**Product**
A construction kit for a mechanical hand that is worn like a glove and worked by water. It has three fingers and a thumb, and each follows one of the wearer's own.

**Who it is for**
Children from eight and adults who already build with 8 mm beam kits. They want a model that does something on the hand, without batteries.

**Use**
- Fits a hand up to 80 mm wide and 35 mm thick, with fingers up to 22 mm thick.
- A wearer's finger pulls 10 N with ease and 25 N at most.
- One digit carries 60 g on its pad.
- A fingertip turns through at least 130° from open to closed, within one second.
- The outer fingers can be set sideways over at least 10° and the thumb over at least 50°. They stay put in the hardest pinch.
- Digits open again after a night's rest.
- The customer fills and refills it with tap water, without tools.

**Size and mass**
- At most 350 mm long with the fingers straight.
- At most 260 mm wide and 200 mm high in a resting grip, everything included.
- At most 500 g on the hand.

**Must fit**
- Our building system: 8.0 mm pitch, 4.9 mm round holes, beams within one 8 mm layer, cross axles 4.7 mm over the tips with 1.85 mm arms.
- Toy safety to EN 71.

**Business**
- 50,000 kits a year.
- A middle-priced toy. A kit holds hundreds of pieces, so cost counts in every one.
- We are a construction-toy maker with our own moulding shop. Our mould inserts take pieces up to 140 mm long.
- Factory handwork is limited to the parts that must be watertight. The customer builds the rest, without glue.

## Design

## What 60 g asks of a finger

The hardest case is a nearly straight finger, palm up, with 60 g (0.59 N) on its pad. A finger has two driven joints that curl together. As it starts to close, the end segment turns about 1.6 times as fast as the first. The load lies 62 mm beyond the second pivot, which is 37 mm ahead of the main one:

0.59 N × (37 + 1.6 × 62) mm = 0.08 N m

The segments' own weight adds about 0.016 N m. The cylinder's rod has a lever of only about 10 mm there, so it must push with 9.6 N. Near the closed end the lever is 22 mm.

## From the wearer's finger to the water

Each digit has a slave cylinder, fed through one tube by a master on the hand. The wearer's ring hangs 32 mm out on a lever, whose 16 mm arm pulls a rocker at 24 mm. The rocker drives the master at 32 mm. The gain is 32/16 × 24/32 = 1.5 at least.

The master's bore is 12.8 mm and the slave's 10 mm, an area ratio of 1.64. The slave needs 21.3 mm of stroke, so the master needs 13 mm.

I allow 0.8 N and 0.6 N of seal drag, and 5% lip loss at each end:

- 10 N at the ring: (15 − 0.8) × 0.95² / 1.64 − 0.6 = 7.2 N at the slave.
- 25 N at the ring: 19.6 N.
- The 9.6 N case: 13 N at the ring, or 15.4 N to start, when the seals drag three times as much.

| Choice | Alternative | Why it loses |
|---|---|---|
| Lever and rocker, gain 1.5 | Ring pulls the master directly | 60 g then asks 19 N of the wearer, not 13 |
| Bores 12.8 and 10 mm | Equal bores | The master needs 21 mm, and the ring lever swings over 60°, not about 37° |
| Suction opens the digit | Return spring of 3.8 N | The 60 g case rises from 13 to 17.5 N at the ring |
| Tie link works the second joint | A second cylinder | Three more masters are needed, and the wearer has one finger left |
| Clicking root joints | Plain friction joints | All their hold is friction, which wear and grease take away |
| Frame of beams | One moulded frame | It can't be rebuilt with other kits |

## A frame round the hand

Three rails lie on the back of the hand and a bar crosses the palm. The room between them is 88 mm wide and 40 mm high. The longest moulding, the rail, measures 125 mm.

The rails stand 32 mm apart because the rings are 31 mm across outside. One module closer, they would overlap. The finger roots are 48 mm apart, which leaves 8 mm between parallel segments 40 mm wide.

The outer rails hang on blocks close behind their levers, where the pull enters the frame. The fourth master lies under the palm and has its own short lever, with a gain of 32/24 = 1.33.

## Two joints from one rod

The main pivot turns 64°. A tie link runs from a horn on the fixed arm to the end segment and crosses the line between the pivots through most of the travel. It turns the second joint by 88°, so the tip turns 152° in all. The end segment starts slowly, while the rod's lever is short.

The thumb's tip is fixed to its single driven segment, which turns 57°.

Driven joints run on 4.7 mm smooth pins and studs in 4.9 mm holes, or on cross axles. The rigid frame uses 4.8 mm pins with four low ribs a module, 4.96 mm across. Slits let these pins give.

## Roots that stay where they are set

The index finger, the third finger and the thumb stand on pairs of discs, 23.6 mm across. Four hooks hold the discs together. Between the hooks, four toothed pawls run in 60 notches, so each click is 6°. I estimate a hold of 0.9 N m, or 0.75 when greasy, against 0.66 in the thumb's hardest pinch. That pinch also pries the discs apart, so a rib backs each hook, and the thumb's disc has a stud that shares the load with two pins.

## Keeping the water in and the air out

With the index finger shut, the gain is about 2.2, and I allow for 2.3. The peak pressure is 25 × 2.3 N / 129 mm² = 4.5 bar. Hoop stress in the slave's 1.05 mm wall is about 0.45 × 10.1 / (2 × 1.05) = 2.2 MPa, which is low for polycarbonate. Translucent barrels also show trapped air.

The port opens beside a flat floor, so a full stroke drives the air out. Each piston carries a cup with one lip for pressure and one for suction. A collar on the rod ends the stroke on the cap.

The tubes are bought soft PVC, 4 × 2.5 mm, pushed over 3.8 mm barbs. Pressure pulls on them with 0.45 × 11.3 = 5.1 N. The order for the tube must exclude restricted plasticisers. The thumb's tube is 275 mm long, enough for its swing.

## What 50,000 kits ask of each shape

| Pieces | Material | Process | Demand on the shape |
|---|---|---|---|
| Beams, links, plates | ABS | Injection moulding | Draft to both sides of mid-thickness; pockets down to a 1.2 mm web |
| Blocks, sleeves, bushes, angle connectors, rod eyes, rack | ABS | Moulding, mostly with side slides | Straight core paths for crossing holes |
| Fairings | ABS | Moulding, two slides | 1.2 mm shell; holes open toward the slides |
| Pins, axles, rings, discs, four-pin blocks | Acetal | Injection moulding | These spring, slide or carry high stress |
| Barrels, caps | Polycarbonate | Injection moulding | Bore 0.1 mm wider at the mouth, to free the core |
| Pistons with rods | Acetal | Injection moulding | Gate on a flat, clear of the bore |
| Cups | EPDM | Pressed in a two-plate mould | Undercuts that stretch off |
| Tubes | Soft PVC | Bought, cut to length | None |

## Filling, building and refilling

1. The factory snaps cup, piston, barrel, cap and rod eye together.
2. The customer strokes each cylinder under water, port upward, until no air comes. With the master drawn back and the slave pushed home, the tube goes on under water.
3. The three rails are built, each with its lever, link, rocker and master, and joined.
4. The arch, palm bar, knuckles and braces follow, then the fingers and the thumb.

To refill, pull the tube off the slave, dip its end and work the ring. Then raise the ring, straighten the digit and refit the tube.

## Check against the brief

| Target | Verdict |
|---|---|
| Hand 80 × 35 mm, fingers 22 mm | Met: 88 × 40 mm; rings 24.7 mm at the narrowest |
| 60 g on one digit | Met by calculation within 25 N; a straight finger takes 13 N, and 15.4 N to start, above the easy pull |
| Fingertip turns 130° | Met on the three fingers: 152°; the thumb's tip turns 57° |
| Closed within 1 s | Met by calculation: 21.3 mm at 30 mm/s is 0.7 s; the two 1.2 mm ports then take only about 0.1 of the 1 bar that 10 N gives |
| Outer fingers set over 10° | Met: 18° between the index finger's end clicks, 12° for the third |
| Thumb set over 50° | Met: 60° |
| Roots hold in the hardest pinch | To be tested; the greasy margin is thin, and if they slip, the pawls' 55° flanks must be steeper |
| Opens after a night | To be tested: about 3.8 N needed, 6.7 N available |
| Refill without tools | Met: each tube pushes over a bare barb by hand; its hold against the 5.1 N is to be tested |
| 350 mm long, fingers straight | Met: 312 mm |
| 260 × 200 mm in a resting grip | Met: about 235 mm over the thumb's tube loop, 205 without it; about 180 mm high |
| 500 g | About 400 g estimated; to be weighed |
| 8 mm system | Met: 8.0 mm pitch, 4.9 mm holes, beams 7.8 mm thick, axles 4.7 mm with 1.85 mm arms |
| EN 71 | To be tested |
| 140 mm inserts | Met: 125 mm |
| 50,000 a year, little handwork | Handwork met: only a kit's eight cylinders are closed at the factory, and the rest snaps or presses together without glue; the mould cavities for 50,000 kits are still to be worked out |
| Middle price | Not costed; moulds, material and handwork must be priced before release |

Three weak spots remain:

- **Lifting with the back of a finger.** Suction leaves about 2.9 N, and 2.9 × 10 / 136 = 0.21 N. A straight finger lifts only about 20 g that way.
- **Thumb and index finger.** The fingers must be open before the thumb closes, or it can meet the index finger. The buyer has yet to be asked whether that order will do; if not, the thumb's root must move clear.
- **Filling sets the ring's height.** A circuit with less water holds its ring lower.

design.py (build123d, millimetres) builds the pieces and their assembly, and ends with product, the parts list, where each made piece names the folder of its shop programs. Its other words: bodies: what moves as one, the first standing still; joins: how the copies of a body hold; joints: a tree, each at 0 in the pose drawn; stops: copies that meet at the end of a range; loops: pins that close a linkage; couples: gears, screws, belts and cables; followers: pushed along until they touch; cables: drawn only; order: each copy with the way it comes from, and how far; show: about six seconds of the product at work; stands: false if it is held, hung or bolted down; mounted: what a wall, door or bench holds; limbs: a latch, tab or flap that bends as part of its piece; yearly: how many are made in a year; spec: the ratings, loads, sizes and flows of such a product; drives: what moves each axis; tools: tool points with their payload. Part 1 of 2:

FILE: design.py
"""Hydraulic glove: a wearable hand of three fingers and a thumb, built from a beam-and-pin kit and worked by water."""
import functools
import math
from contextlib import contextmanager

from build123d import *


# ---- The beam system: every hole, pin and axle has its standard sizes
M = 8  # hole pitch, the module
BEAM_W = 7.4
BEAM_T = 7.8
THIN_T = 3.8
BLOCK = 7.6  # section of the connectors
HOLE_D = 4.9
MOUTH_D = 6.2  # recess at each mouth, for the pins' collars and lips
MOUTH_Z = 2.95  # the hole's edge, from the middle of the beam
FUNNEL = 0.35  # the recess's floor rises so far from that edge, and leads a pin in
LEAD = 0.3  # chamfer on the mouths of cross holes, and on the ends of pins and axles
AXLE_D = 4.7
AXLE_ARM = 1.85
PRESS = 0.03  # an axle is so much larger than its cross hole, and goes in with 20 N; the moulds of such kits hold 0.01
WEB = 1.2  # floor between the cored pockets
POCKET_W = 4.8
POCKET_RING_R = 3.6
DRAFT = 1
HOLE_DRAFT = 0.55
GAP = 0.1  # each piece stays this far inside its modules
GATE_SINK = 0.4  # a gated face that lies in a hole is set back so far, for the gate's stub

# ---- Pins
GRIP_PIN_D = 4.8
RIB_D, RIB_L, RIB_RAMP = 4.96, 3.6, 0.8  # four ribs a module grip the hole, where a slit lets the pin give
RIB_Y = (1.55, 1.9)  # their flanks, from the slit
FREE_PIN_D = 4.7
PIN_BORE, PIN_FLOOR = 3.1, 1.5  # a blind bore ends so far from the root
COLLAR_D = 6
COLLAR_T = 1.4
LIP_D, LIP_RISE = 5.5, 0.4  # across the two lips; they fade out toward the slit, so that they can close
LIP = [(0, 0.55), (0.65, 0), (1.05, 0.4)]  # (from the end, under the ridge): ramps both ways, so that the kit comes apart; 18 N in, 22 N out
SLIT = (6, 1.1, 1.7)  # length, and width at the end and at the root; a leg bends by 2% on its way in
MIDDLE_SLOT = (5.6, 1.5)  # through the middle module of a long gripping pin

# ---- Beams that aren't straight, in modules
BENT_END = (7.2, -1.6)  # the top link bends on the 3-4-5 triangle
DOUBLE_BENT = [(0, 0), (6, 0), (8, -2), (8, -4)]
RAIL_HOLES = 14
RAIL_NECK = (13, 1.05)
LEVER_PIVOT = (14.7, 0.9)
NECK_W = 5
ARM_HOLES = 9
HORN = (1.8, 1)  # the tie link's stud, from the main pivot; the end segment starts slowly, while the slave's arm is short
STUD_BORE = 2.3
TIE_L, TIE_W = 3.55, 4.6
PULL_LINK = [(0, 0), (2, 0.21), (8, 0.21), (9.33, 0.9)]  # it dips under the lower knuckle beam
PULL_BELLY, PULL_THROAT_R, PULL_BELLY_R = -2.8, 1.4, 3  # the gusset under its front eye
PULL_CORE, PULL_CORE_D = (9.2, 0.1), 2.8  # the hole that cores the gusset out; the channel runs toward it
PULL_SET = 17  # its cross hole is turned so far
PULL_T, PULL_W = 6.4, 4.4
PULL_WALL = 1.4
YOKE = [(-1, 1), (-0.5, 0), (0.5, 0), (1, 1)]
KNUCKLE_UPRIGHT = (-4, -2, -1, 1, 2, 4)  # the holes of the knuckle beam that stand upright; the others lie level
PALM_STAY_HOLES = 6
RACK_HOLES = 7
RACK_TEETH = 8
RACK_PITCH = 3.14
RACK_ROOT, RACK_TIP = 2.1, 4.3

# ---- Connectors
SOCKET_D = 7.2
SOCKET_L = 1.5 * M - GAP
ELBOW = 22.5
STRAPS = (M / 2 + GAP, 6.4, 9.6, SOCKET_L)  # the slanted socket is open above and below by turns
WINDOW = (1.2, 4.4)  # the slit that shows the axle
SOCKET_DRAFT = 0.1  # a blind cross hole grips along its whole depth
EYE_SLOT = (1.2, 3.6)  # in the end of a rod's eye
BUSH_WAIST_D = 6.6
BUSH_FLANGE = 1.2

# ---- Root joint: two discs that snap together, and click from one setting to the next
DISC_R = 11.8
DISC_SKIN, DISC_RIM, DISC_EDGE = 1.2, 1.2, 0.4
HOOKS, PAWLS, HOOK_ARC = (45, 135, 225, 315), (0, 90, 180, 270), 36  # hooks and pawls stand by turns in one ring
HOOK_R, HOOK_BARB, HOOK_WINDOW = 8, 0.8, 1.2
HOOK_T, HOOK_TIP_T = 1.3, 1
HOOK_RIB = (1, 1.2)  # width and depth of the rib from the hub to each hook, which keeps the hook on its ledge when the joint is pried
DISC_PLAY = 0.05
LEDGE_Z, RIDGE_Z = -2.4, 0.8  # the open disc's bore runs from the barbs' ledge to a ridge inside the cap disc
CLICK, CLICK_TEETH = 6, 3  # degrees a click, and teeth on a pawl
CLICK_H, CLICK_FLANK, CLICK_TIP = 0.35, 55, 0.1  # the four pawls hold 0.9 N m, and 0.75 if greasy; the thumb's hardest pinch asks 0.66
CLICK_PRESS = 0.04  # a pawl rests so far bent in its notches: enough to take up the play, too little to creep
PAWL_BEND = 4  # degrees, over the crest of a notch
STOP_R, STOP_ARC, RIB_ARC = 9.3, 40, 8  # two lugs on one disc run between two pairs of ribs in the other
THUMB_STUD = (3, 4.85, 2)  # hole, diameter and bore of the stud that shares the pinch with the thumb's two pins
SPREAD_OUT = 18  # the outer fingers fan out so far
SPREAD_CLICK = 1.5  # their click that is nearest to straight ahead
THUMB_OUT = 25  # the thumb swings out till so far below level

# ---- Fairings: x along the finger, y outward from the column of holes, z up from the lowest row
SHELL_T = 1.2
SHELL_Y = 12
REAR = M / 2 + GAP
TUBE_END = M + MOUTH_Z
LUG = (2 * M, 2 * M)
SCOOP_R = 4.2
GROOVE_W, GROOVE_DEPTH = 1.2, 0.2
SKIRT_Z = -1  # the shell's lower edge behind its foot
KNEE_R, TIP_R = 6, 2.4
EDGE_R = 0.25  # blunts the shell's upper edge
LONG_EDGE = ((REAR, 18.5), (19, 18.5), (48, 12.5), (59, -3.7))
LONG_GROOVES = ((14, 46, 3), (14, 40, 7),)
SHORT_EDGE = ((REAR, 18.5), (19, 18.5), (29.5, 17.3), (43.5, -3.7))
SHORT_GROOVES = ((12, 31, 3), (12, 26, 7),)
TIP_EDGE = ((REAR, 11.4), (10, 11.4), (11, 9.6), (19, 9.2), (34, -3.7))
LONG_FEET, SHORT_FEET, TIP_FEET = (3, 4), (2, 3, 4), (2,)
TIP_GROOVES = ((9, 21, 3),)

# ---- Cylinders: x along the axis from the fixed eye, the port toward +y
BARREL_EYE_D = 8.2
BARREL_BACK, FLOOR = 4.4, 5.6
SLAVE_D, SLAVE_MOUTH = 12.2, 52.6
MASTER_D, MASTER_MOUTH = 16, 39.6
SLAVE_BORE, MASTER_BORE = 10, 12.8  # at the floor
BORE_TAPER = 0.1  # so much wider at the mouth: the core comes free, and the lips still seal there
PORT_X = 6.5
PORT_D = 1.2
NIPPLE_D, NIPPLE_L = 3.2, 5  # for a soft PVC tube of 4 x 2.5
BARB_D, BARB_NOSE_D, BARB_L = 3.8, 2.3, 2.2  # the nipple ends in a cone with no seam along it; its crest seals and holds the tube
CAP_L, CAP_WALL, CAP_STRAP, CAP_NOTCHES = 5.6, 1.1, 1.6, 4
CAP_PLAY = (0.05, 0.15)  # on the barrel, at the root and the mouth of the skirt, which goes oval over the catches by 3% of strain
LATCH = (2.2, 3.2, 0.5)  # length, width and height of the barrel's two catches
ROD_D = 4.8
ROD_EYE_L = 9
ROD_EYE_DEPTH = 5
SPIGOT_D, SPIGOT_LIP_D, SPIGOT_SLIT = 4.3, 5, 1.6  # the rod's end; its barbs pass through the cap
SPIGOT_LIP = [(0, 0.55), (0.6, 0), (0.9, 0)]  # square at the back: the eye stays on
EYE_WINDOW = SPIGOT_LIP[-1][0] + 2.5 * GAP
TUBE_D = 4
AREA_RATIO = (MASTER_BORE / SLAVE_BORE) ** 2

# ---- The seal is a closed cup on the piston's head, with one lip for pressure and one for suction. (from its face, inside the bore)
CUP_FACE = 1.2
CUP_SKIN = [(0, 1.1), (0.3, 0.8), (1.3, 0.8), (2.1, 1.1), (2.3, 0.9), (1.7, 0.2), (1.7, -0.25), (2, -0.25), (3.2, 0.35),
            (3.6, 0.35), (4.8, -0.25), (5.1, -0.25), (5.1, 0.2), (4.5, 0.9), (4.7, 1.1), (5.4, 1.3)]
PISTON_HEAD = [(CUP_FACE, 2.6), (1.8, 2.2), (2.8, 2.2), (2.8, 3), (5.4, 3)]
PISTON_L, PISTON_WALL, PISTON_PLAY = 6.6, 1.1, 0.15
MASTER_COLLAR = 14  # from the seal's face; it keeps the piston far enough from the cap for the two to guide the rod

# ---- A digit, in modules: (forward, up) from the corner of its brackets, or from the pivot before
SLAVE_EYE = (0, 2)
MAIN_PIVOT = (11, 0)
CRANK = (-2, 2)  # the rod's pin
SPINE = (-2, 3)  # the top link's rear pin
SECOND_PIVOT = (SPINE[0] + BENT_END[0], SPINE[1] + BENT_END[1])
TIE_PIN = (1, -1)
CURL = (-15, 49)  # the main pivot, with the piston on the floor and with its collar on the cap
THUMB_OPEN = -8  # the thumb's yoke comes to its arm
THUMB_ELBOW = (2, 1)
FINGER_ELBOW = (3, 1)

# ---- The hand, in modules from the middle of the wrist bar: the fingers point to -x, the thumb lies at -y
RAIL_PITCH = 4
ROCKER_X, ROCKER_LINK, ROCKER_TOP = -2, 3, 4
MASTER_X, MASTER_Z = -11, 4
LEVER_TOP = 2
RING_AXLE = (4, -3)
HANGER_Z = 3  # the lower knuckle beam, from which the outer rails hang
PORTAL_X, PORTAL_Y = -12, 6
BRIDGE_X, BRIDGE_Y, BRIDGE_Z = -9, 2, 7
KNUCKLE_X, KNUCKLE_Z = -14, 5
FINGER_PITCH = 6
THUMB_ROOT = (PORTAL_X, -8, KNUCKLE_Z)
THUMB_SEAT = (1, 5, 2)  # the thumb's brackets from its root: forward, along the root's arm, and outward
PALM_Z = -7
THUMB_LEVER = (-11, -4, -8)
THUMB_SPACER, THUMB_ROD, THUMB_RING = 2, 3, 4  # holes along that lever
PALM_STAY_PINS = (-2, 1)  # across the palm
THUMB_MASTER = (-8, 4, -9)

# ---- The pose, in degrees
FINGERS = {  # place across the hand, spread, curl of the main pivot, lean of the rocker
    "index": (-1, SPREAD_CLICK - CLICK, 22.5, 23),  # its circuit holds 0.7 ml less than the others', which sets its ring lower
    "middle": (0, 0, 16.5, 10),
    "third": (1, SPREAD_CLICK + CLICK, 27, 14.5),
}
THUMB_SWING, THUMB_CURL, THUMB_LEVER_TURN, THUMB_RING_TURN = THUMB_OUT + 9 * CLICK, 3.5, -7, -50
POSED = {digit: curl for digit, (_, _, curl, _) in FINGERS.items()} | {"thumb": THUMB_CURL}
STRAIGHT = -14  # the curl of an open finger
SPREAD_IN = 3.6  # the outer fingers meet the middle one
THUMB_IN = 85  # the thumb meets the index finger
RING_SWING, THUMB_RING_SWING = [-108, 108], [-58, 108]  # until a ring meets its lever or the palm

# ---- The tubes' ways from slave to master: (place in modules, direction)
FINGER_TUBE = [((-13, 5.5, 11.9), (1, -0.3, 0)), ((-10.1, 4.3, 8.4), (0, -0.15, -1))]
THUMB_TUBE = [((-12.3, -18.1, 1.1), (0.75, -0.6, -0.25)), ((-8.3, -15, -1.6), (0.1, 0.75, -0.65)), ((-9.2, -7.2, -8.1), (-0.15, 0.75, -0.6)),
              ((-9.9, -4, -9), (-0.1, 1, -0.1)), ((-11, -0.9, -10), (-0.7, 0.7, -0.1)), ((-12.3, 1.7, -9.5), (0, 1, 0.3))]  # 275 long, enough for the thumb's swing; under the palm

# ---- Ratings. The water pushes a digit shut: 7.2 N at a finger's slave with ease, 19.6 N at the most.
# The payload lies on the digit's pad, palm up, or hangs in its crook. On a straight finger it asks 9.6 N at the slave, which is 13 N at the ring.
# The water opens a digit by suction, 6.7 N at the most. The digit's weight, its seal after a night's rest and the ports take 3.8 N of them.
# So the back of a straight finger lifts 20 g, and is no place for the payload.
EASY_PULL, FULL_PULL = 10, 25  # N of a wearer's finger at its ring; it curls with the lever, and so pulls square to the lever's long arm
FINGER_GAIN = RING_AXLE[0] / LEVER_TOP * ROCKER_LINK / ROCKER_TOP  # from ring to master: the least, with the lever level
MOST_GAIN = 2.3  # with the index finger shut
THUMB_GAIN = THUMB_RING / THUMB_ROD
MASTER_DRAG, SLAVE_DRAG = 0.8, 0.6  # N of a running seal's lips; three times as much to start
LIP_LOSS = 0.05  # the share of the thrust that a lip takes under pressure
PRESSURE = round(10 * FULL_PULL * MOST_GAIN / (math.pi * MASTER_BORE**2 / 4), 1)  # bar
ROD_SPEED = 30  # mm/s
PAYLOAD = 0.06

# ---- Ring
RING_BORE = 25
RING_WIRE = 3
RING_DROP = 20  # from its axle to its middle

X, Y, Z = Vector(1, 0, 0), Vector(0, 1, 0), Vector(0, 0, 1)
ACROSS = Plane(origin=(0, 0, 0), x_dir=X, z_dir=Y)
TUBE_FRONT = Plane(origin=(TUBE_END, SHELL_Y, 0), z_dir=(-1, math.tan(math.radians(DRAFT)), 0))


def row(count, start=0):
    return [(start + k, 0) for k in range(count)]


def mm(spot):
    return tuple(M * v for v in spot)


def turned(spot, angle):
    """A point (forward, up) after its link has tipped down by angle."""
    c, s = math.cos(math.radians(angle)), math.sin(math.radians(angle))
    return (spot[0] * c + spot[1] * s, spot[1] * c - spot[0] * s)


def heading(a, b):
    return math.degrees(math.atan2(b[1] - a[1], b[0] - a[0]))


def middle(a, b):
    return tuple((p + q) / 2 for p, q in zip(a, b))


# ---- Features that the pieces share
def strip(path, width=BEAM_W, eyes=()):
    """The outline of a beam along a path given in modules."""
    with BuildSketch(mode=Mode.PRIVATE) as outline:
        for a, b in zip(path, path[1:]):
            with Locations(mm(middle(a, b))):
                SlotCenterToCenter(M * math.dist(a, b), width, rotation=heading(a, b))
        for eye in eyes:
            with Locations(mm(eye)):
                Circle(BEAM_W / 2)
    return outline.sketch


def drafted(outline, height):
    """An outline in the xy plane, raised with draft."""
    block = extrude(outline, height, dir=Z, mode=Mode.PRIVATE).solid()
    return block.draft(block.faces().sort_by(Axis.Z)[1:-1], Plane.XY, DRAFT)


def disc(d):
    return Face(Wire.make_circle(d / 2))


@functools.cache
def cross():
    d, arm = AXLE_D - PRESS, AXLE_ARM - PRESS
    with BuildSketch(mode=Mode.PRIVATE) as section:
        Rectangle(d + 1, arm)
        Rectangle(arm, d + 1)
        Circle(d / 2, mode=Mode.INTERSECT)
    return section.sketch.face()


@functools.cache
def cross_core(depth, taper=HOLE_DRAFT):
    """A cross hole from its tightest place out to its chamfered mouth."""
    grow = (depth - LEAD) * math.tan(math.radians(taper))
    levels = [(0, 0), (grow, depth - LEAD), (grow + LEAD + GAP, depth + GAP)]
    flank = [((AXLE_ARM - PRESS) / 2 + out, z) for out, z in levels]
    slot = Solid.extrude(Face(Wire.make_polygon([(x, -M / 2, z) for x, z in flank + [(-x, z) for x, z in flank[::-1]]])), M * Y)
    tips = [(0, 0, 0), *[((AXLE_D - PRESS) / 2 + out, 0, z) for out, z in levels], (0, 0, depth + GAP)]
    return (slot + Rot(0, 0, 90) * slot) & Solid.revolve(Face(Wire.make_polygon(tips)), 360, Axis.Z)


@functools.cache
def hole_core(mouth):
    """A pin hole with a funnelled recess at each mouth."""
    r = HOLE_D / 2 + mouth * math.tan(math.radians(HOLE_DRAFT))
    half = [(r, 0, mouth), (MOUTH_D / 2, 0, mouth + FUNNEL), (MOUTH_D / 2 + 0.02, 0, mouth + M / 2 - MOUTH_Z), (0, 0, mouth + M / 2 - MOUTH_Z)]
    corners = [(x, y, -z) for x, y, z in half[::-1]] + [(HOLE_D / 2, 0, 0)] + half
    return Solid.revolve(Face(Wire.make_polygon(corners)), 360, Axis.Z)


@functools.cache
def half_core():
    """A pin hole that one core forms from -z; the pin's lip bears on the wall beyond it."""
    r = HOLE_D / 2 + 2 * MOUTH_Z * math.tan(math.radians(HOLE_DRAFT))
    corners = [(0, -M / 2), (MOUTH_D / 2, -M / 2), (MOUTH_D / 2, -MOUTH_Z - FUNNEL), (r, -MOUTH_Z), (HOLE_D / 2, MOUTH_Z + GAP), (0, MOUTH_Z + GAP)]
    return Solid.revolve(Face(Wire.make_polygon([(x, 0, z) for x, z in corners])), 360, Axis.Z)


@functools.cache
def pocket(level=(False, False)):
    """Between two holes; it is straight toward a hole that lies level."""
    with BuildSketch(mode=Mode.PRIVATE) as waist:
        Rectangle(M / 2, POCKET_W)
        for side, straight in zip((-1, 1), level):
            with Locations((side * M / 2, 0)):
                if straight:
                    Rectangle(M - WEB, M, mode=Mode.SUBTRACT)
                else:
                    Circle(POCKET_RING_R, mode=Mode.SUBTRACT)
    return waist.sketch.face()


def plate(outline, thickness=BEAM_T):
    """An outline with draft to both sides of the parting."""
    half = drafted(outline, thickness / 2)
    add([half, half.mirror(Plane.XY)])


def pin_holes(spots, plane=Plane.XY, mouth=MOUTH_Z):
    if spots:
        add([plane.location * Pos(mm(spot)) * hole_core(mouth) for spot in spots], mode=Mode.SUBTRACT)


def cross_holes(spots, length, plane=Plane.XY, turn=0, taper=HOLE_DRAFT):
    if spots:
        add([plane.location * Pos(mm(spot)) * Rot(0, 0, turn) * Rot(flip, 0, 0) * cross_core(length / 2, taper) for spot in spots for flip in (0, 180)], mode=Mode.SUBTRACT)


@functools.cache
def both_faces(outline, thickness=BEAM_T):
    """The two cores that leave only a web of that outline."""
    core = Pos(0, 0, -thickness / 2) * drafted(outline, (thickness - WEB) / 2)
    return [core, core.mirror(Plane.XY)]


def pockets(pairs, thickness=BEAM_T, level=()):
    """Cores out both faces between neighbouring holes."""
    if pairs:
        add([Pos(mm(middle(a, b))) * Rot(0, 0, heading(a, b)) * core for a, b in pairs for core in both_faces(pocket((a in level, b in level)), thickness)], mode=Mode.SUBTRACT)


def groove_along(path, width):
    """The outline of a groove that stops short of the holes at its ends."""
    with BuildSketch(mode=Mode.PRIVATE) as groove:
        add(strip(path, width))
        with Locations(mm(path[0]), mm(path[-1])):
            Circle(POCKET_RING_R, mode=Mode.SUBTRACT)
    return groove.face()


def neighbours(spots):
    return [(a, b) for k, a in enumerate(spots) for b in spots[k + 1:] if math.dist(a, b) < 1.2]


def windows(spots, turn=0):
    with BuildSketch(mode=Mode.PRIVATE) as slits:
        with Locations([mm(spot) for spot in spots]):
            Rectangle(*WINDOW, rotation=turn)
    extrude(slits.sketch, M, both=True, mode=Mode.SUBTRACT)


# Where each shape takes a pin or an axle, in modules: (round holes, cross holes)
HOLES = {
    **{f"beam_{n}": (row(n), []) for n in (1, 3, 5, 11, 13)},
    "l_beam_3x5": (row(5) + [(0, 1), (0, 2)], []),
    "l_beam_2x4": (row(3) + [(0, 1)], [(3, 0)]),
    "top_link": (row(7) + [middle((6, 0), BENT_END)], [BENT_END]),
    "double_bent_beam": (row(6, 1) + [(8, -2), (8, -3)], [(0, 0), (8, -4)]),
    "rail": (row(RAIL_HOLES) + [LEVER_PIVOT], []),
    "finger_arm": (row(ARM_HOLES, 1 - ARM_HOLES), []),
    "palm_stay": (row(PALM_STAY_HOLES - 1, 1), [(0, 0)]),
    "t_beam": (row(3) + [(0, -1), (0, 1)], []),
    "yoke": (YOKE, []),
    "knuckle_beam": (row(11, -5), []),
    "thin_beam": ([], row(2)),
    "quarter_plate": ([(1, 0), (0, 1)], [(0, 0), (2, 0), (0, 2)]),
    "tie_link": ([(0, 0), (TIE_L, 0)], []),
    "pull_link": ([PULL_LINK[-1]], [(0, 0)]),
    "rack": ([(0, 0), (RACK_HOLES - 1, 0)], [(1, 0), (RACK_HOLES - 2, 0)]),
    "pin_block": (row(3, -1), []),
    "axle_block": ([(0, 0)], [(-1, 0), (1, 0)]),
    "end_block": (row(2, 1), [(0, 0)]),
    "hanger_block": (row(HANGER_Z, 1), [(0, 0)]),
    "double_block": ([(1, 0, -0.5), (1, 0, 0.5)], [(0, 0)]),
    "rod_eye": ([(0, 0)], []),
    "elbow_connector": ([(0, 0)], [(-1, 0), turned((1, 0), ELBOW)]),
    "eye_pin": ([(0, 0)], []),
    "bush": ([], [(0, 0)]),
    "half_bush": ([], [(0, 0)]),
    "pin_sleeve": ([(-0.5, 0), (0.5, 0)], []),
    "axle_sleeve": ([], row(3, -1)),
    "cap_disc": ([(0, 0)] + row(3, 2), []),
    "finger_disc": (row(3, 2), []),
    "thumb_disc": ([spot for spot in row(3, 2) if spot[0] != THUMB_STUD[0]], []),
    "ring": ([], [(0, -0.75), (0, 0.75)]),
    **{f"{kind}_fairing_{hand}": ([(1, 0, k) for k in range(rows)] + [(1, side, 0), (2, 0, 2)] * (rows > 2) + [(x, side, 0) for x in feet], [])
       for kind, rows, feet in (("long", 3, LONG_FEET), ("short", 3, SHORT_FEET), ("tip", 2, TIP_FEET)) for hand, side in (("left", 1), ("right", -1))},
}


# ---- Beams
def beam(shape, path, thickness=BEAM_T):
    rounds, crosses = HOLES[shape]
    with BuildPart() as part:
        plate(strip(path) if len(path) > 1 else disc(BEAM_W), thickness)
        pin_holes(rounds)
        for spot in crosses:
            leg = path[-2:] if spot == path[-1] else path[:2]
            cross_holes([spot], thickness, turn=heading(*leg))
        pockets(neighbours(rounds + crosses), thickness)
    return part.part


def make_beam_1():
    return beam("beam_1", [(0, 0)])


def make_beam_3():
    return beam("beam_3", [(0, 0), (2, 0)])


def make_beam_5():
    return beam("beam_5", [(0, 0), (4, 0)])


def make_beam_11():
    return beam("beam_11", [(0, 0), (10, 0)])


def make_beam_13():
    return beam("beam_13", [(0, 0), (12, 0)])


def make_l_beam_3x5():
    return beam("l_beam_3x5", [(0, 2), (0, 0), (4, 0)])


def make_l_beam_2x4():
    return beam("l_beam_2x4", [(0, 1), (0, 0), (3, 0)])


def make_top_link():
    return beam("top_link", [(0, 0), (6, 0), BENT_END])


def make_t_beam():
    return beam("t_beam", [(0, -1), (0, 1), (0, 0), (2, 0)])


def make_palm_stay():
    """Holds the axle of the thumb's lever, between the lever's two beams"""
    return beam("palm_stay", [(0, 0), (PALM_STAY_HOLES - 1, 0)])


def make_yoke():
    """Carries the thumb's tip half a pitch inside its fairings' holes."""
    return beam("yoke", YOKE)


def make_thin_beam():
    return beam("thin_beam", [(0, 0), (1, 0)], THIN_T)


def make_double_bent_beam():
    a, b = DOUBLE_BENT[1:3]
    with BuildPart() as part:
        add(beam("double_bent_beam", DOUBLE_BENT))
        with BuildSketch():  # the long hole in the slanted leg
            with Locations(mm(middle(a, b))):
                SlotCenterToCenter(M * (math.dist(a, b) - 2), HOLE_D, rotation=heading(a, b))
        extrude(amount=M / 2, both=True, taper=-DRAFT, mode=Mode.SUBTRACT)
    return part.part


def make_rail():
    """The long beam on the back of the hand; its swan neck carries a finger lever."""
    rounds, neck = HOLES["rail"][0], [(RAIL_HOLES - 1, 0), RAIL_NECK, LEVER_PIVOT]
    with BuildPart() as part:
        with BuildSketch(mode=Mode.PRIVATE) as outline:
            add(strip([(0, 0), neck[0]]))
            add(strip(neck, NECK_W, eyes=[LEVER_PIVOT]))
        plate(outline.sketch)
        pin_holes(rounds)
        pockets(neighbours(rounds))
        add(both_faces(groove_along(neck, NECK_W - 2 * WEB)), mode=Mode.SUBTRACT)
    return part.part


def make_finger_arm():
    """Nine holes, the last the main pivot, and a horn of half the thickness with a stud for the tie link."""
    with BuildPart() as part:
        plate(strip([(1 - ARM_HOLES, 0), (0, 0)]))
        add(drafted(strip([(0, 0), HORN]), BEAM_T / 2))
        pin_holes(HOLES["finger_arm"][0])
        pockets(neighbours(HOLES["finger_arm"][0]))
        with Locations(mm(HORN)):
            Cylinder(FREE_PIN_D / 2, BEAM_T - 2 * GAP)
            chamfer(part.faces().filter_by(Axis.Z).sort_by_distance((*mm(HORN), -M / 2))[0].edges(), 0.3)
            Cylinder(STUD_BORE / 2, M, mode=Mode.SUBTRACT)
    return part.part


def make_tie_link():
    """Joins the arm's horn to the end segment, so that both segments curl together; its long hub keeps it on the stud"""
    path = [(0, 0), (TIE_L, 0)]
    with BuildPart() as part:
        plate(strip(path, TIE_W, eyes=path), THIN_T)
        add(Pos(mm(path[1])) * Rot(180, 0, 0) * drafted(disc(BEAM_W), BEAM_T - THIN_T / 2))
        with Locations([mm(spot) for spot in path]):
            Cylinder(HOLE_D / 2, 2 * M, mode=Mode.SUBTRACT)
        with BuildSketch():
            with Locations(mm(middle(*path))):
                SlotOverall(M * (TIE_L - 1.2), TIE_W - 2 * WEB)
        extrude(amount=M / 4, both=True, taper=-DRAFT, mode=Mode.SUBTRACT)
    return part.part


def make_pull_link():
    """From a rocker's cross block to the top of its finger lever; a channel, open on the side away from the thumb, and a gusset under the front eye."""
    shaft, (x0, y0), (x1, y1) = PULL_LINK[:-1], mm(PULL_LINK[-2]), mm(PULL_LINK[-1])
    throat, heel, toe = (x1 - BEAM_W / 2, y0 + PULL_W / 2), (x1 - BEAM_W / 2, PULL_BELLY), (x1 + BEAM_W / 2, PULL_BELLY)
    with BuildPart() as part:
        with BuildSketch(mode=Mode.PRIVATE) as outline:
            Polygon((x0, y0 - PULL_W / 2), heel, toe, (toe[0], y1), (throat[0], y1), throat, (x0, throat[1]), align=None)
            for corner, radius in ((throat, PULL_THROAT_R), (heel, PULL_BELLY_R), (toe, PULL_BELLY_R)):
                fillet(outline.vertices().sort_by_distance((*corner, 0))[0], radius)
            add(strip(shaft, PULL_W, eyes=[PULL_LINK[0], PULL_LINK[-1]]))
        plate(outline.sketch, PULL_T)
        add(Pos(0, 0, PULL_T / 2) * drafted(groove_along(shaft + [PULL_CORE], PULL_W - 2 * PULL_WALL), PULL_T - PULL_WALL).mirror(Plane.XY), mode=Mode.SUBTRACT)
        with BuildSketch():
            with Locations(mm(PULL_CORE)):
                Circle(PULL_CORE_D / 2)
            with Locations((x1, y1)):
                Circle(HOLE_D / 2)
        extrude(amount=M / 2, both=True, taper=-HOLE_DRAFT, mode=Mode.SUBTRACT)
        cross_holes([PULL_LINK[0]], PULL_T, turn=-PULL_SET)
    return part.part


def make_quarter_plate():
    """Half a fingertip: two legs of three holes and the arc between their ends."""
    rounds, crosses = HOLES["quarter_plate"]
    with BuildPart() as part:
        with BuildSketch(mode=Mode.PRIVATE) as outline:
            Circle(2 * M + BEAM_W / 2)
            Rectangle(3 * M, 3 * M, align=Align.MIN, mode=Mode.INTERSECT)
            add(strip([(0, 2), (0, 0), (2, 0)]))
        plate(outline.sketch, THIN_T)
        with BuildSketch(mode=Mode.PRIVATE) as field:
            with Locations((BEAM_W / 2, BEAM_W / 2)):
                Rectangle(3 * M, 3 * M, align=Align.MIN)
            Circle(2 * M + BEAM_W / 2 - WEB, mode=Mode.INTERSECT)
        for side in (1, -1):
            extrude(Pos(0, 0, side * WEB / 2) * field.sketch, M / 4, dir=side * Z, mode=Mode.SUBTRACT)
        with BuildSketch():
            add(field.sketch)
            Circle(2 * M - BEAM_W / 2, mode=Mode.INTERSECT)
        extrude(amount=M / 4, both=True, mode=Mode.SUBTRACT)
        pin_holes(rounds, mouth=MOUTH_Z - M / 4)
        cross_holes(crosses, THIN_T)
        pockets(neighbours(rounds + crosses), THIN_T)
    return part.part


# ---- Connectors: a bar of square section, with each end rounded about its own hole
def bar(x0, x1, round_z=(), round_y=()):
    """A connector's body from hole x0 to hole x1; the ends named are round about z or about y."""
    outlines = []
    for ends in (round_z, round_y):
        with BuildSketch(mode=Mode.PRIVATE) as outline:
            add(strip([(x0, 0), (x1, 0)], BLOCK))
            for end in {x0, x1} - set(ends):
                with Locations((M * end + (1 if end == x1 else -1) * M / 2, 0)):
                    Rectangle(M, BLOCK)
        outlines.append(outline.sketch)
    plate(outlines[0], BLOCK)
    extrude(ACROSS * outlines[1], M, both=True, mode=Mode.INTERSECT)


def cross_block(shape):
    """A row of pin holes, and a cross hole square to them at one end."""
    rounds, crosses = HOLES[shape]
    with BuildPart() as part:
        bar(0, len(rounds), round_z=[len(rounds)], round_y=[0])
        pin_holes(rounds)
        cross_holes(crosses, BLOCK, ACROSS)
        windows(crosses)
        pockets(neighbours(rounds + crosses), BLOCK, crosses)
    return part.part


def make_end_block():
    return cross_block("end_block")


def make_hanger_block():
    """Hangs an outer rail from the lower knuckle beam, close behind its lever"""
    return cross_block("hanger_block")


def make_axle_block():
    """A pin hole between two cross holes that are square to it."""
    rounds, crosses = HOLES["axle_block"]
    with BuildPart() as part:
        bar(-1, 1, round_y=[-1, 1])
        pin_holes(rounds)
        cross_holes(crosses, BLOCK, ACROSS)
        windows(crosses)
        pockets(neighbours(rounds + crosses), BLOCK, crosses)
    return part.part


def two_way_beam(reach, upright):
    """Pin holes along z at the places named, and along y at the others."""
    spots, ends = row(2 * reach + 1, -reach), [-reach, reach]
    level = [spot for spot in spots if spot[0] not in upright]
    with BuildPart() as part:
        bar(*ends, round_z=[x for x in ends if x in upright], round_y=[x for x in ends if x not in upright])
        pin_holes([spot for spot in spots if spot[0] in upright])
        pin_holes(level, ACROSS)
        pockets(neighbours(spots), BLOCK, level)
    return part.part


def make_pin_block():
    """A finger stands on it: two upright holes, a level one between them, and four pins of its own for the brackets."""
    with BuildPart() as stub:
        shank(HOLE_D / 2, SOCKET_L, GRIP_PIN_D, [SOCKET_L], [(HOLE_D / 2, M / 2 + COLLAR_T / 2)], M / 2 + PIN_FLOOR)
    with BuildPart() as part:
        add(two_way_beam(1, (-1, 1)))
        add([Pos(M * x, 0) * Rot(0, 0, 90 * side) * stub.part for x in (-1, 1) for side in (1, -1)])
        pin_holes([(-1, 0), (1, 0)])
    return part.part


def make_knuckle_beam():
    return two_way_beam(5, KNUCKLE_UPRIGHT)


def make_double_block():
    """A cross hole along z, and two pin holes along y, one above the other, beside it."""
    with BuildPart() as part:
        with BuildSketch(ACROSS) as eyes:
            with Locations((M, 0)):
                SlotCenterToCenter(M, BLOCK, rotation=90)
        extrude(amount=BLOCK / 2, both=True, taper=DRAFT)
        with BuildSketch(ACROSS):
            with Locations((M / 4, 0)):
                Rectangle(1.5 * M, BLOCK)
        neck = extrude(amount=BLOCK / 2, both=True, taper=DRAFT, mode=Mode.PRIVATE)
        add(neck & extrude(strip([(0, 0), (2, 0)], BLOCK), M, both=True, mode=Mode.PRIVATE))
        pin_holes([(1, -0.5), (1, 0.5)], ACROSS)
        cross_holes([(0, 0)], BLOCK)
        with BuildSketch(ACROSS):
            Rectangle(*WINDOW)
        extrude(amount=M, both=True, mode=Mode.SUBTRACT)
        add([ACROSS.location * Pos(M / 2 + 2 * GAP, 0) * core for core in both_faces(Face.make_rect(1.5, 3), BLOCK)], mode=Mode.SUBTRACT)
    return part.part


def socket(turn, length, depth):
    """A sleeve on a hub, with a blind cross hole."""
    mouth = Rot(0, 0, turn) * Plane.YZ.offset(length).location
    extrude(mouth * disc(SOCKET_D), -length)
    add(mouth * Pos(0, 0, -depth) * cross_core(depth, SOCKET_DRAFT), mode=Mode.SUBTRACT)


def make_elbow_connector():
    """A hub with a pin hole, between two sockets for axles."""
    slant = Rot(0, 0, -ELBOW)
    with BuildPart() as part:
        plate(disc(BEAM_W))
        socket(180, SOCKET_L, M - 2 * GAP)
        extrude(slant * Plane.YZ.location * disc(SOCKET_D), SOCKET_L)
        extrude(slant * Plane.YZ.offset(STRAPS[0]).location * cross(), M, mode=Mode.SUBTRACT)
        for x0, x1, side in zip(STRAPS, STRAPS[1:], (1, -1, 1)):
            with Locations(slant * Pos((x0 + x1) / 2, 0, side * (M / 4 - 2 * GAP))):
                Box(x1 - x0, AXLE_D, M / 2, mode=Mode.SUBTRACT)
        pin_holes([(0, 0)])
    return part.part


def make_rod_eye():
    with BuildPart() as part:
        plate(disc(BEAM_W))
        extrude(Plane.YZ * disc(SOCKET_D), ROD_EYE_L)
        extrude(Plane.YZ.offset(ROD_EYE_L) * disc(SPIGOT_D + GAP / 2), -ROD_EYE_DEPTH, mode=Mode.SUBTRACT)
        with Locations((ROD_EYE_L - ROD_EYE_DEPTH, 0)):  # the window for the rod's barbs
            Box(EYE_WINDOW, SPIGOT_D + 2 * GAP, M, align=(Align.MIN, Align.CENTER, Align.CENTER), mode=Mode.SUBTRACT)
        Box(M, *EYE_SLOT, align=(Align.MAX, Align.CENTER, Align.CENTER), mode=Mode.SUBTRACT)
        pin_holes([(0, 0)])
    return part.part


def make_bush():
    with BuildPart() as part:
        Cylinder(BEAM_W / 2, BEAM_T)
        Cylinder(BEAM_W, BEAM_T - 2 * BUSH_FLANGE, mode=Mode.SUBTRACT)
        Cylinder(BUSH_WAIST_D / 2, BEAM_T)
        cross_holes([(0, 0)], BEAM_T)
    return part.part


def make_half_bush():
    with BuildPart() as part:
        plate(disc(BEAM_W), THIN_T)
        cross_holes([(0, 0)], THIN_T)
    return part.part


def make_pin_sleeve():
    """Joins two pins end to end; their lips meet in a room that opens downward."""
    with BuildPart() as part:
        Cylinder(BEAM_T / 2, 2 * (M - GAP), rotation=(0, 90, 0))
        add([Rot(0, 0, turn) * Plane.YZ.offset(-M / 2).location * half_core() for turn in (0, 180)], mode=Mode.SUBTRACT)
        with BuildSketch(Plane.YZ):
            with Locations((0, -M / 2)):
                SlotCenterToCenter(M, LIP_D + GAP, rotation=90)
        extrude(amount=M / 2 - MOUTH_Z, both=True, mode=Mode.SUBTRACT)
    return part.part


def make_axle_sleeve():
    """Three modules long, with four flutes round its waist."""
    with BuildPart() as part:
        Cylinder(BEAM_W / 2, 3 * M - 2 * GAP, rotation=(0, 90, 0))
        with BuildSketch(Plane.YZ):
            with GridLocations(BEAM_W, BEAM_W, 2, 2):
                Rectangle(BEAM_W / 2, BEAM_W / 2)
        extrude(amount=M / 2, both=True, mode=Mode.SUBTRACT)
        cross_holes([(0, 0)], 3 * M - 2 * GAP, Plane.YZ)
    return part.part


def make_rack():
    """A toothed bar that braces the bridge; no pinion runs on it."""
    rounds, crosses = HOLES["rack"]
    centre, length = M * (RACK_HOLES - 1) / 2, RACK_TEETH * RACK_PITCH
    with BuildPart() as part:
        plate(strip(rounds, BLOCK), BLOCK)
        with Locations((centre, 0, RACK_ROOT)):
            Box(length, M, M, align=(Align.CENTER, Align.CENTER, Align.MIN), mode=Mode.SUBTRACT)
        with BuildSketch(Plane.XZ):
            with Locations((centre, RACK_ROOT)), GridLocations(RACK_PITCH, 0, RACK_TEETH, 1):
                Trapezoid(0.78 * RACK_PITCH, RACK_TIP - RACK_ROOT, 70, align=(Align.CENTER, Align.MIN))
        extrude(amount=BEAM_W / 2, both=True)
        with BuildSketch(Plane.XY.offset(-BLOCK / 2)):
            with Locations((centre, 0)):
                Rectangle(length, BLOCK - 2 * WEB)
        extrude(amount=BLOCK / 2 + RACK_ROOT - WEB, taper=DRAFT, mode=Mode.SUBTRACT)
        pin_holes(rounds)
        cross_holes(crosses, BLOCK, ACROSS)
        windows(crosses)
        pockets(neighbours(rounds + crosses), BLOCK, crosses)
    return part.part


# ---- Pins and axles, along x
def bore_core(floor, mouth):
    length = abs(mouth - floor)
    return Solid.make_cone(PIN_BORE / 2 - length * math.tan(math.radians(HOLE_DRAFT)), PIN_BORE / 2, length, Plane(origin=(floor, 0, 0), z_dir=(mouth - floor, 0, 0)))


def add_lips(end, back, across, ridge):
    """A crescent toward +y and one toward -y, for a slit between them."""
    r = across / 2 - LIP_RISE
    corners = [(end, 0), *[(end + back * x, r - drop) for x, drop in ridge], (end + back * ridge[-1][0], 0)]
    lip = Solid.revolve(Face(Wire.make_polygon(corners)), 360, Axis.X)
    add([Pos(0, LIP_RISE, 0) * Rot(180, 0, 0) * lip, Pos(0, -LIP_RISE, 0) * lip])


def cut_slit(end, back, length, mouth, root):
    centre = length - root / 2
    with BuildSketch(mode=Mode.PRIVATE) as slit:
        Polygon((-GAP, mouth / 2), (-GAP, -mouth / 2), (centre, -root / 2), (centre, root / 2), align=None)
        with Locations((centre, 0)):
            Circle(root / 2)
    extrude(Pos(end, 0) * Rot(0, 0, 90 - 90 * back) * slit.sketch, M, both=True, mode=Mode.SUBTRACT)


def add_ribs(centre):
    """Four low ribs, ramped at both ends."""
    crest = [(-RIB_L / 2, 0), (-RIB_L / 2, FREE_PIN_D / 2), (RIB_RAMP - RIB_L / 2, RIB_D / 2), (RIB_L / 2 - RIB_RAMP, RIB_D / 2), (RIB_L / 2, FREE_PIN_D / 2), (RIB_L / 2, 0)]
    swell = Solid.revolve(Face(Wire.make_polygon(crest)), 360, Axis.X)
    pair = swell & Pos(-M / 2, RIB_Y[0], -M / 2) * Solid.make_box(M, RIB_Y[1] - RIB_Y[0], M)
    add([Pos(centre, 0) * Rot(turn, 0, 0) * pair for turn in (0, 180)])


def shank(x0, x1, d, lips, collars, floor=0):
    """A pin from x0 to x1; each end named in lips is chamfered, has a slit and two lips, and is hollow as far as floor."""
    with BuildSketch(mode=Mode.PRIVATE) as profile:
        with Locations((x0, 0)):
            Rectangle(x1 - x0, d / 2, align=Align.MIN)
        for end in lips:
            chamfer(profile.vertices().sort_by_distance((end, d / 2, 0))[0], LEAD + GAP)
        for a, b in collars:
            with Locations((a, 0)):
                Rectangle(b - a, COLLAR_D / 2, align=Align.MIN)
    revolve(profile.sketch, Axis.X)
    if d == GRIP_PIN_D and x0 < 0 and x1 > M:  # a middle module
        add_ribs(0)
        with BuildSketch(mode=Mode.PRIVATE) as slot:
            SlotOverall(*MIDDLE_SLOT)
        extrude(slot.sketch, M, both=True, mode=Mode.SUBTRACT)
    for end in lips:
        back = -1 if end == x1 else 1
        add_lips(end, back, LIP_D, LIP)
        if d == GRIP_PIN_D:
            add_ribs(end + back * (LIP[-1][0] + RIB_L / 2 + 2 * GAP))
        add(bore_core(floor, end), mode=Mode.SUBTRACT)
        cut_slit(end, back, *SLIT)


def pin(modules, d):
    """Its collar lies one module from the -x end."""
    end = modules * M / 2 - GAP
    collar = M - modules * M / 2
    with BuildPart() as part:
        shank(-end, end, d, [-end, end], [(collar - COLLAR_T / 2, collar + COLLAR_T / 2)])
        with Locations((collar, COLLAR_D / 2, 0)):
            Box(2 * COLLAR_T, 2 * GATE_SINK, COLLAR_D, mode=Mode.SUBTRACT)  # the gate's flat
    return part.part


def make_grip_pin_2():
    return pin(2, GRIP_PIN_D)


def make_grip_pin_3():
    return pin(3, GRIP_PIN_D)


def make_free_pin_3():
    return pin(3, FREE_PIN_D)


def cross_bar(x0, x1):
    """A length of axle; its tips and flanks are chamfered at both ends, which centres and clocks it."""
    with BuildPart(mode=Mode.PRIVATE) as rod:
        with Locations(((x0 + x1) / 2, 0)):
            Cylinder(AXLE_D / 2, x1 - x0, rotation=(0, 90, 0))
        chamfer(rod.edges().filter_by(GeomType.CIRCLE), LEAD + GAP)
        with BuildSketch(mode=Mode.PRIVATE) as arm:
            with Locations(((x0 + x1) / 2, 0)):
                Rectangle(x1 - x0, AXLE_ARM)
            chamfer(arm.vertices(), LEAD)
        blade = extrude(arm.sketch, M / 2, both=True, mode=Mode.PRIVATE)
        add(blade + Rot(90, 0, 0) * blade, mode=Mode.INTERSECT)
    return rod.part


def axle_pin(modules):
    """One module of axle at -x, the rest a pin."""
    end = modules * M / 2 - GAP
    collar = M - modules * M / 2
    with BuildPart() as part:
        shank(collar, end, GRIP_PIN_D, [end], [(collar, collar + COLLAR_T / 2)], collar + PIN_FLOOR)
        add(cross_bar(-end + GAP + GATE_SINK, collar + COLLAR_T / 2))
    return part.part


def make_axle_pin_2():
    return axle_pin(2)


def make_axle_pin_3():
    return axle_pin(3)


def make_eye_pin():
    """A pin with a hub at its root, for turning a corner."""
    with BuildPart() as part:
        shank(0, SOCKET_L, GRIP_PIN_D, [SOCKET_L], [(0, M / 2 + COLLAR_T / 2)], M / 2 + PIN_FLOOR)
        plate(disc(BEAM_W))
        pin_holes([(0, 0)])
    return part.part


def axle(modules):
    end = modules * M / 2 - GAP
    with BuildPart() as part:
        add(cross_bar(-end, end))
    return part.part


def make_axle_2():
    return axle(2)


def make_axle_3():
    return axle(3)


def make_axle_4():
    return axle(4)


def make_axle_5():
    return axle(5)


def make_axle_7():
    return axle(7)


# ---- Root joint: two half-thick discs, each with an arm of three holes
def root_disc(side, holes):
    with BuildSketch(mode=Mode.PRIVATE) as outline:
        add(strip([(1, 0), (4, 0)]))
        Circle(DISC_R + 3 * GAP, mode=Mode.SUBTRACT)
    plate(outline.sketch)
    with BuildSketch(mode=Mode.PRIVATE) as neck:
        with Locations((DISC_R, 0)):
            Rectangle(M / 2, BEAM_W - 2 * GAP)
    outer, top = DISC_R - THIN_T * math.tan(math.radians(DRAFT)), BEAM_T / 2
    rim = [(0, GAP), (DISC_R, GAP), (outer, top - DISC_EDGE), (outer - DISC_EDGE, top), (0, top)]
    sector([(r, side * z) for r, z in rim], 180, 360)
    add(Rot(90 - 90 * side, 0, 0) * Pos(0, 0, GAP) * drafted(neck.sketch, THIN_T))
    pin_holes(holes)
    pockets(neighbours(row(3, 2)))


def sector(profile, angle, arc, mode=Mode.ADD):
    """Part of a ring about z, through (r, z)."""
    revolve(Rot(0, 0, angle - arc / 2) * Face(Wire.make_polygon([(r, 0, z) for r, z in profile])), Axis.Z, arc, mode=mode)


def band(r0, r1, z0, z1):
    return [(r0, z0), (r1, z0), (r1, z1), (r0, z1)]


def click_teeth(angles, tip_r):
    """The outline of the pawls' teeth, or of their notches, at those angles."""
    height = CLICK_H + GAP
    foot = CLICK_TIP + 2 * height / math.tan(math.radians(CLICK_FLANK))
    with BuildSketch(mode=Mode.PRIVATE) as teeth:
        with Locations([Rot(0, 0, angle) * Pos(tip_r - height, 0) for angle in angles]):
            Polygon((0, -foot / 2), (height, -CLICK_TIP / 2), (height, CLICK_TIP / 2), (0, foot / 2), align=None)
    return teeth.sketch

def make_cap_disc():
    """Four hooks, each under a window, hold the other disc; between them four toothed pawls click in its bore."""
    top, roof, barb = BEAM_T / 2, BEAM_T / 2 - DISC_SKIN, LEDGE_Z - DISC_PLAY
    root, tip, foot = HOOK_R - HOOK_T, HOOK_R - HOOK_TIP_T, GAP - BEAM_T / 2
    hook = [(root, roof), (tip, foot), (HOOK_R - GAP, foot), (HOOK_R + HOOK_BARB, barb - 0.4), (HOOK_R + HOOK_BARB, barb), (HOOK_R, barb), (HOOK_R - GAP, top), (root, top)]
    pawl = [(root, roof), (tip, LEDGE_Z), (HOOK_R - DISC_PLAY, LEDGE_Z), (HOOK_R, roof)]
    with BuildPart() as part:
        root_disc(1, row(3, 2))
        extrude(disc(2 * (DISC_R - DISC_RIM)), roof, taper=DRAFT, mode=Mode.SUBTRACT)
        add(Pos(0, 0, roof) * drafted(disc(BEAM_W + GAP), roof + top).mirror(Plane.XY))
        for angle in (0, 180):
            for side in (1, -1):
                sector(band(STOP_R, DISC_R - 1, RIDGE_Z + 2 * GAP, top), angle + side * (STOP_ARC - RIB_ARC) / 2, RIB_ARC)
        for angle in HOOKS:
            sector(band(root + GAP, HOOK_R + HOOK_WINDOW, 0, M), angle, HOOK_ARC, Mode.SUBTRACT)
            sector(hook, angle, HOOK_ARC)
        with Locations([Rot(0, 0, angle) * Pos(BEAM_W / 2 - GAP, 0, roof) for angle in HOOKS]):
            Box(tip - BEAM_W / 2 + GAP, *HOOK_RIB, align=(Align.MIN, Align.CENTER, Align.MAX))
        for angle in PAWLS:
            sector(pawl, angle, HOOK_ARC)
        teeth = click_teeth([angle + CLICK * (k - CLICK_TEETH // 2) for angle in PAWLS for k in range(CLICK_TEETH)], HOOK_R + CLICK_H)
        extrude(Pos(0, 0, LEDGE_Z) * teeth, roof - LEDGE_Z, dir=Z)
        pin_holes([(0, 0)])
    return part.part


def open_disc(shape, stop, travel, first_click=0):
    """Its lugs meet the ribs when its arm stands at the angle stop from the cap disc's. Its notched bore flares, as the pawls bend and to let the barbs in."""
    spigot, bore = DISC_R - DISC_RIM - GAP, HOOK_R + DISC_PLAY
    with BuildPart() as part:
        root_disc(-1, HOLES[shape][0])
        sector(band(HOOK_R, DISC_R - DISC_EDGE, -2 * GAP, GAP - DISC_PLAY), 180, 360)  # the cap disc's rim runs on this land
        sector(band(HOOK_R, spigot, 0, RIDGE_Z), 180, 360)
        for angle in (90, 270):
            sector(band(STOP_R, spigot - GAP, 0, BEAM_T / 2 - DISC_SKIN - 2 * GAP), angle - stop + travel / 2, 180 - STOP_ARC - travel)
        sector([(0, -M / 2), (spigot, -M / 2), (spigot - GAP / 2, LEDGE_Z), (bore, LEDGE_Z), (bore + 2 * GAP, -4 * GAP), (HOOK_R + HOOK_BARB + LEAD, RIDGE_Z), (0, RIDGE_Z)], 180, 360, Mode.SUBTRACT)
        extrude(click_teeth([CLICK * k - stop - first_click for k in range(360 // CLICK)], HOOK_R + CLICK_H - CLICK_PRESS), M / 2, both=True, mode=Mode.SUBTRACT)
    return part.part


def make_finger_disc():
    return open_disc("finger_disc", 90 + SPREAD_OUT, 2 * SPREAD_OUT, SPREAD_CLICK)


def make_thumb_disc():
    hole, d, bore = THUMB_STUD
    end, collar = M + MOUTH_Z, M / 2 + COLLAR_T / 2
    stud = [(0, 0), (COLLAR_D / 2, 0), (COLLAR_D / 2, collar), (d / 2, collar), (d / 2, end - LEAD), (d / 2 - LEAD, end), (0, end)]
    core = [(0, -M / 2), (MOUTH_D / 2, -M / 2), (MOUTH_D / 2, -MOUTH_Z - FUNNEL), (HOLE_D / 2, -MOUTH_Z), (bore / 2 + GAP, M / 2), (bore / 2, end), (0, end)]
    with BuildPart() as part:
        add(open_disc("thumb_disc", 180 - THUMB_OUT, 90 - THUMB_OUT))
        for profile, mode in ((stud, Mode.ADD), (core, Mode.SUBTRACT)):
            revolve(Pos(M * hole, 0) * Face(Wire.make_polygon([(r, 0, z) for r, z in profile])), Axis((M * hole, 0, 0), Z), mode=mode)
    return part.part


# ---- Fairings
def shell_arc(rows):
    """Centre and radius of the outer face, which touches the top tube and the outer one."""
    height = M * (rows - 1)
    z = height / 8 if rows > 2 else 0
    reach = SHELL_Y - BEAM_W / 2
    y = (reach**2 - (height - z) ** 2) / (2 * reach)
    return (y, z), SHELL_Y - y


def shell_section(rows, inset=0):
    """What lies inside the outer face, less inset, across the finger."""
    (y, z), r = shell_arc(rows)
    with BuildSketch(Plane.YZ, mode=Mode.PRIVATE) as section:
        with Locations((y, z)):
            Circle(r - inset)
        with Locations((0, z)):
            Rectangle(4 * M, 4 * M, align=Align.MIN, mode=Mode.INTERSECT)
            Rectangle(SHELL_Y - inset, 4 * M, align=(Align.MIN, Align.MAX))
    return section.sketch


def shell_side(edge, feet):
    """The shell's outline, seen from the side."""
    step = M * feet[0] - BLOCK / 2 - GAP
    with BuildSketch(Plane.XZ, mode=Mode.PRIVATE) as side:
        Polygon((REAR, SKIRT_Z), (step, SKIRT_Z), (step, -BEAM_W / 2), *edge[::-1], align=None)
        fillet([v for v in side.vertices() if v.X > LUG[0] and v.Y > 0], KNEE_R)
        fillet(side.vertices().sort_by(Axis.X)[-1], TIP_R)
    return side.sketch


def along_x(section):
    return extrude(section, 10 * M, dir=X, mode=Mode.PRIVATE)


@functools.cache
def fairing(rows, edge, grooves, feet):
    """A curved shell with a column of holes and one outer hole at its rear, and upright holes along its foot."""
    tubes = [(0, k) for k in range(rows)] + [(1, 0)]
    lug = Plane(origin=(LUG[0], 0, LUG[1]), x_dir=X, z_dir=Y)
    with BuildPart() as part:
        side = extrude(shell_side(edge, feet), 2 * M, both=True, mode=Mode.PRIVATE)
        add(along_x(shell_section(rows)) - along_x(shell_section(rows, SHELL_T)))
        add(side, mode=Mode.INTERSECT)
        (_, z), r = shell_arc(rows)
        inside = part.faces().filter_by(GeomType.CYLINDER).sort_by(lambda face: abs(face.radius - r + SHELL_T))[0]
        fillet([e for e in inside.edges() if e.center().X > REAR + GAP and e.center().Z > z + GAP], EDGE_R)
        if rows > 2:  # the cup behind the scoop
            cup = extrude(lug.offset(BEAM_T / 2 - SHELL_T) * disc(2 * (SCOOP_R + SHELL_T)), M, taper=-DRAFT, mode=Mode.PRIVATE)
            add(cup & along_x(shell_section(rows, SHELL_T / 2)) & side)
        with BuildSketch(Plane.XZ):
            for x0, x1, z in grooves:
                with Locations(((x0 + x1) / 2, z)):
                    SlotOverall(x1 - x0, GROOVE_W)
        add(extrude(amount=-2 * M, mode=Mode.PRIVATE) - along_x(shell_section(rows, GROOVE_DEPTH)), mode=Mode.SUBTRACT)
        # the tubes at the rear; their front leans, for draft
        column = extrude(Plane.YZ.offset(REAR) * strip([tubes[-2], (0, 0), (1, 0)]), M, taper=-HOLE_DRAFT, mode=Mode.PRIVATE)
        add(column.split(TUBE_FRONT))
        if rows > 2:
            extrude(lug.offset(BEAM_T / 2) * disc(2 * SCOOP_R), M + 1, taper=-DRAFT, mode=Mode.SUBTRACT)
            extrude(lug.offset(BEAM_T / 2) * disc(BEAM_W), BEAM_T, dir=-Y, taper=HOLE_DRAFT)
            pin_holes([(0, 0)], lug)
        # the foot, with its upright holes
        with BuildSketch(Plane.XY.offset(-BEAM_W / 2)):
            with Locations((M * (feet[0] + feet[-1]) / 2, SHELL_Y - SHELL_T / 2)):
                Trapezoid(M * (feet[-1] - feet[0]) + BLOCK, SHELL_Y - SHELL_T / 2 - M + BEAM_W / 2, 90 - DRAFT, rotation=180, align=(Align.CENTER, Align.MIN))
            fillet(vertices().group_by(Axis.Y)[0], BEAM_W / 2 - 0.5)
        foot = extrude(amount=M, mode=Mode.PRIVATE)
        add(foot.split(Plane(origin=(0, SHELL_Y, MOUTH_Z), z_dir=(0, math.tan(math.radians(DRAFT)), -1))) & along_x(shell_section(rows, SHELL_T / 3)))
        add([Pos(M * x, M, 0) * half_core() for x in feet], mode=Mode.SUBTRACT)
        add([Plane.YZ.offset(M).location * Pos(mm(tube)) * half_core() for tube in tubes], mode=Mode.SUBTRACT)
    return part.part


FAIRINGS = {"long": (3, LONG_EDGE, LONG_GROOVES, LONG_FEET), "short": (3, SHORT_EDGE, SHORT_GROOVES, SHORT_FEET), "tip": (2, TIP_EDGE, TIP_GROOVES, TIP_FEET)}


def mirrored(shape):
    with BuildPart() as part:
        add(shape)
        mirror(about=Plane.XZ, mode=Mode.REPLACE)
    return part.part


def make_long_fairing_left():
    return fairing(*FAIRINGS["long"])


def make_long_fairing_right():
    return mirrored(make_long_fairing_left())


def make_short_fairing_left():
    return fairing(*FAIRINGS["short"])


def make_short_fairing_right():
    return mirrored(make_short_fairing_left())


def make_tip_fairing_left():
    return fairing(*FAIRINGS["tip"])


def make_tip_fairing_right():
    return mirrored(make_tip_fairing_left())


# ---- Cylinders
def slave_length(curl):
    """From eye to eye, with the main pivot tipped down by curl."""
    pin = turned(CRANK, curl)
    return M * math.dist(SLAVE_EYE, (MAIN_PIVOT[0] + pin[0], MAIN_PIVOT[1] + pin[1]))


SLAVE_ROD_L = slave_length(CURL[0]) - FLOOR
SLAVE_STROKE = slave_length(CURL[1]) - slave_length(CURL[0])
MASTER_HOME = M * (ROCKER_X - MASTER_X)  # from eye to eye with the rocker upright; there the rod's collar meets the cap
MASTER_ROD_L = MASTER_HOME - MASTER_MOUTH + MASTER_COLLAR + 2 * GAP  # from the seal's face to the middle of the eye


def turned_body(corners, mode=Mode.ADD):
    """A body of revolution about x through (x, r)."""
    revolve(Face(Wire.make_polygon(corners)), Axis.X, mode=mode)


def bore_outline(bore, mouth):
    """(x, r) of a barrel's bore, with a lead-in for the seal's lips."""
    return [(FLOOR, 0), (FLOOR, bore / 2), (mouth - 1, (bore + BORE_TAPER) / 2), (mouth, bore / 2 + LEAD), (mouth, 0)]


def barrel(d, bore, mouth):
    """The seal's face lies on the flat floor, and the port opens beside it, so that a stroke drives all the air out."""
    r, tip = d / 2, d / 2 + NIPPLE_L
    catch_x = mouth - CAP_L + CAP_WALL + CAP_STRAP + 2 * GAP
    with BuildPart() as part:
        turned_body([(catch_x, 0), (catch_x, r + LATCH[2]), (catch_x + 0.4, r + LATCH[2]), (catch_x + LATCH[0], r - GAP), (catch_x + LATCH[0], 0)])
        Box(4 * mouth, 2 * d, LATCH[1], mode=Mode.INTERSECT)
        turned_body([(BARREL_BACK - 0.3, 0), (BARREL_BACK, r - 0.6), (BARREL_BACK + 0.6, r), (mouth, r), (mouth, 0)])
        with BuildSketch(mode=Mode.PRIVATE) as eye:
            Circle(BARREL_EYE_D / 2)
            Rectangle(FLOOR - GAP, BARREL_EYE_D, align=(Align.MIN, Align.CENTER))
        plate(eye.sketch)
        nipple = [(0, bore / 2), (NIPPLE_D / 2, bore / 2), (NIPPLE_D / 2, tip - BARB_L), (BARB_D / 2, tip - BARB_L), (BARB_NOSE_D / 2, tip), (0, tip)]
        revolve(Pos(PORT_X, 0) * Face(Wire.make_polygon(nipple)), Axis((PORT_X, 0, 0), Y))
        turned_body(bore_outline(bore, mouth), Mode.SUBTRACT)
        with Locations(Plane(origin=(PORT_X, bore / 2 - PORT_D, 0), z_dir=Y)):
            Cylinder(PORT_D / 2, 2 * M, align=(Align.CENTER, Align.CENTER, Align.MIN), mode=Mode.SUBTRACT)
        pin_holes([(0, 0)])
    return part.part


def make_slave_barrel():
    return barrel(SLAVE_D, SLAVE_BORE, SLAVE_MOUTH)


def make_master_barrel():
    return barrel(MASTER_D, MASTER_BORE, MASTER_MOUTH)


def cap_notches(d):
    """Open toward the rod's end, so that the mould needs no slides; the barrel's catches snap into two of them, and the others let the skirt give."""
    corner = (CAP_WALL + CAP_STRAP - CAP_L, d / 2 - 0.55, -LATCH[1] / 2 - 2 * GAP)
    return [Rot(360 * k / CAP_NOTCHES, 0, 0) * Pos(corner) * Solid.make_box(M, M, LATCH[1] + 4 * GAP) for k in range(CAP_NOTCHES)]


def cap(d):
    """Guides the rod, and snaps over the barrel's two catches; x = 0 bears on the barrel's mouth."""
    r, wide, skirt, guide = d / 2 + CAP_PLAY[0], d / 2 + CAP_PLAY[1], CAP_L - CAP_WALL, ROD_D / 2 + 0.15
    with BuildPart() as part:
        turned_body([(LEAD - skirt, wide), (-skirt, wide + LEAD), (-skirt, wide + CAP_WALL), (CAP_WALL - 0.4, r + CAP_WALL), (CAP_WALL, r + CAP_WALL - 0.4), (CAP_WALL, guide), (0, guide), (0, r)])
        add(cap_notches(d), mode=Mode.SUBTRACT)
    return part.part


def make_slave_cap():
    return cap(SLAVE_D)


def make_master_cap():
    return cap(MASTER_D)
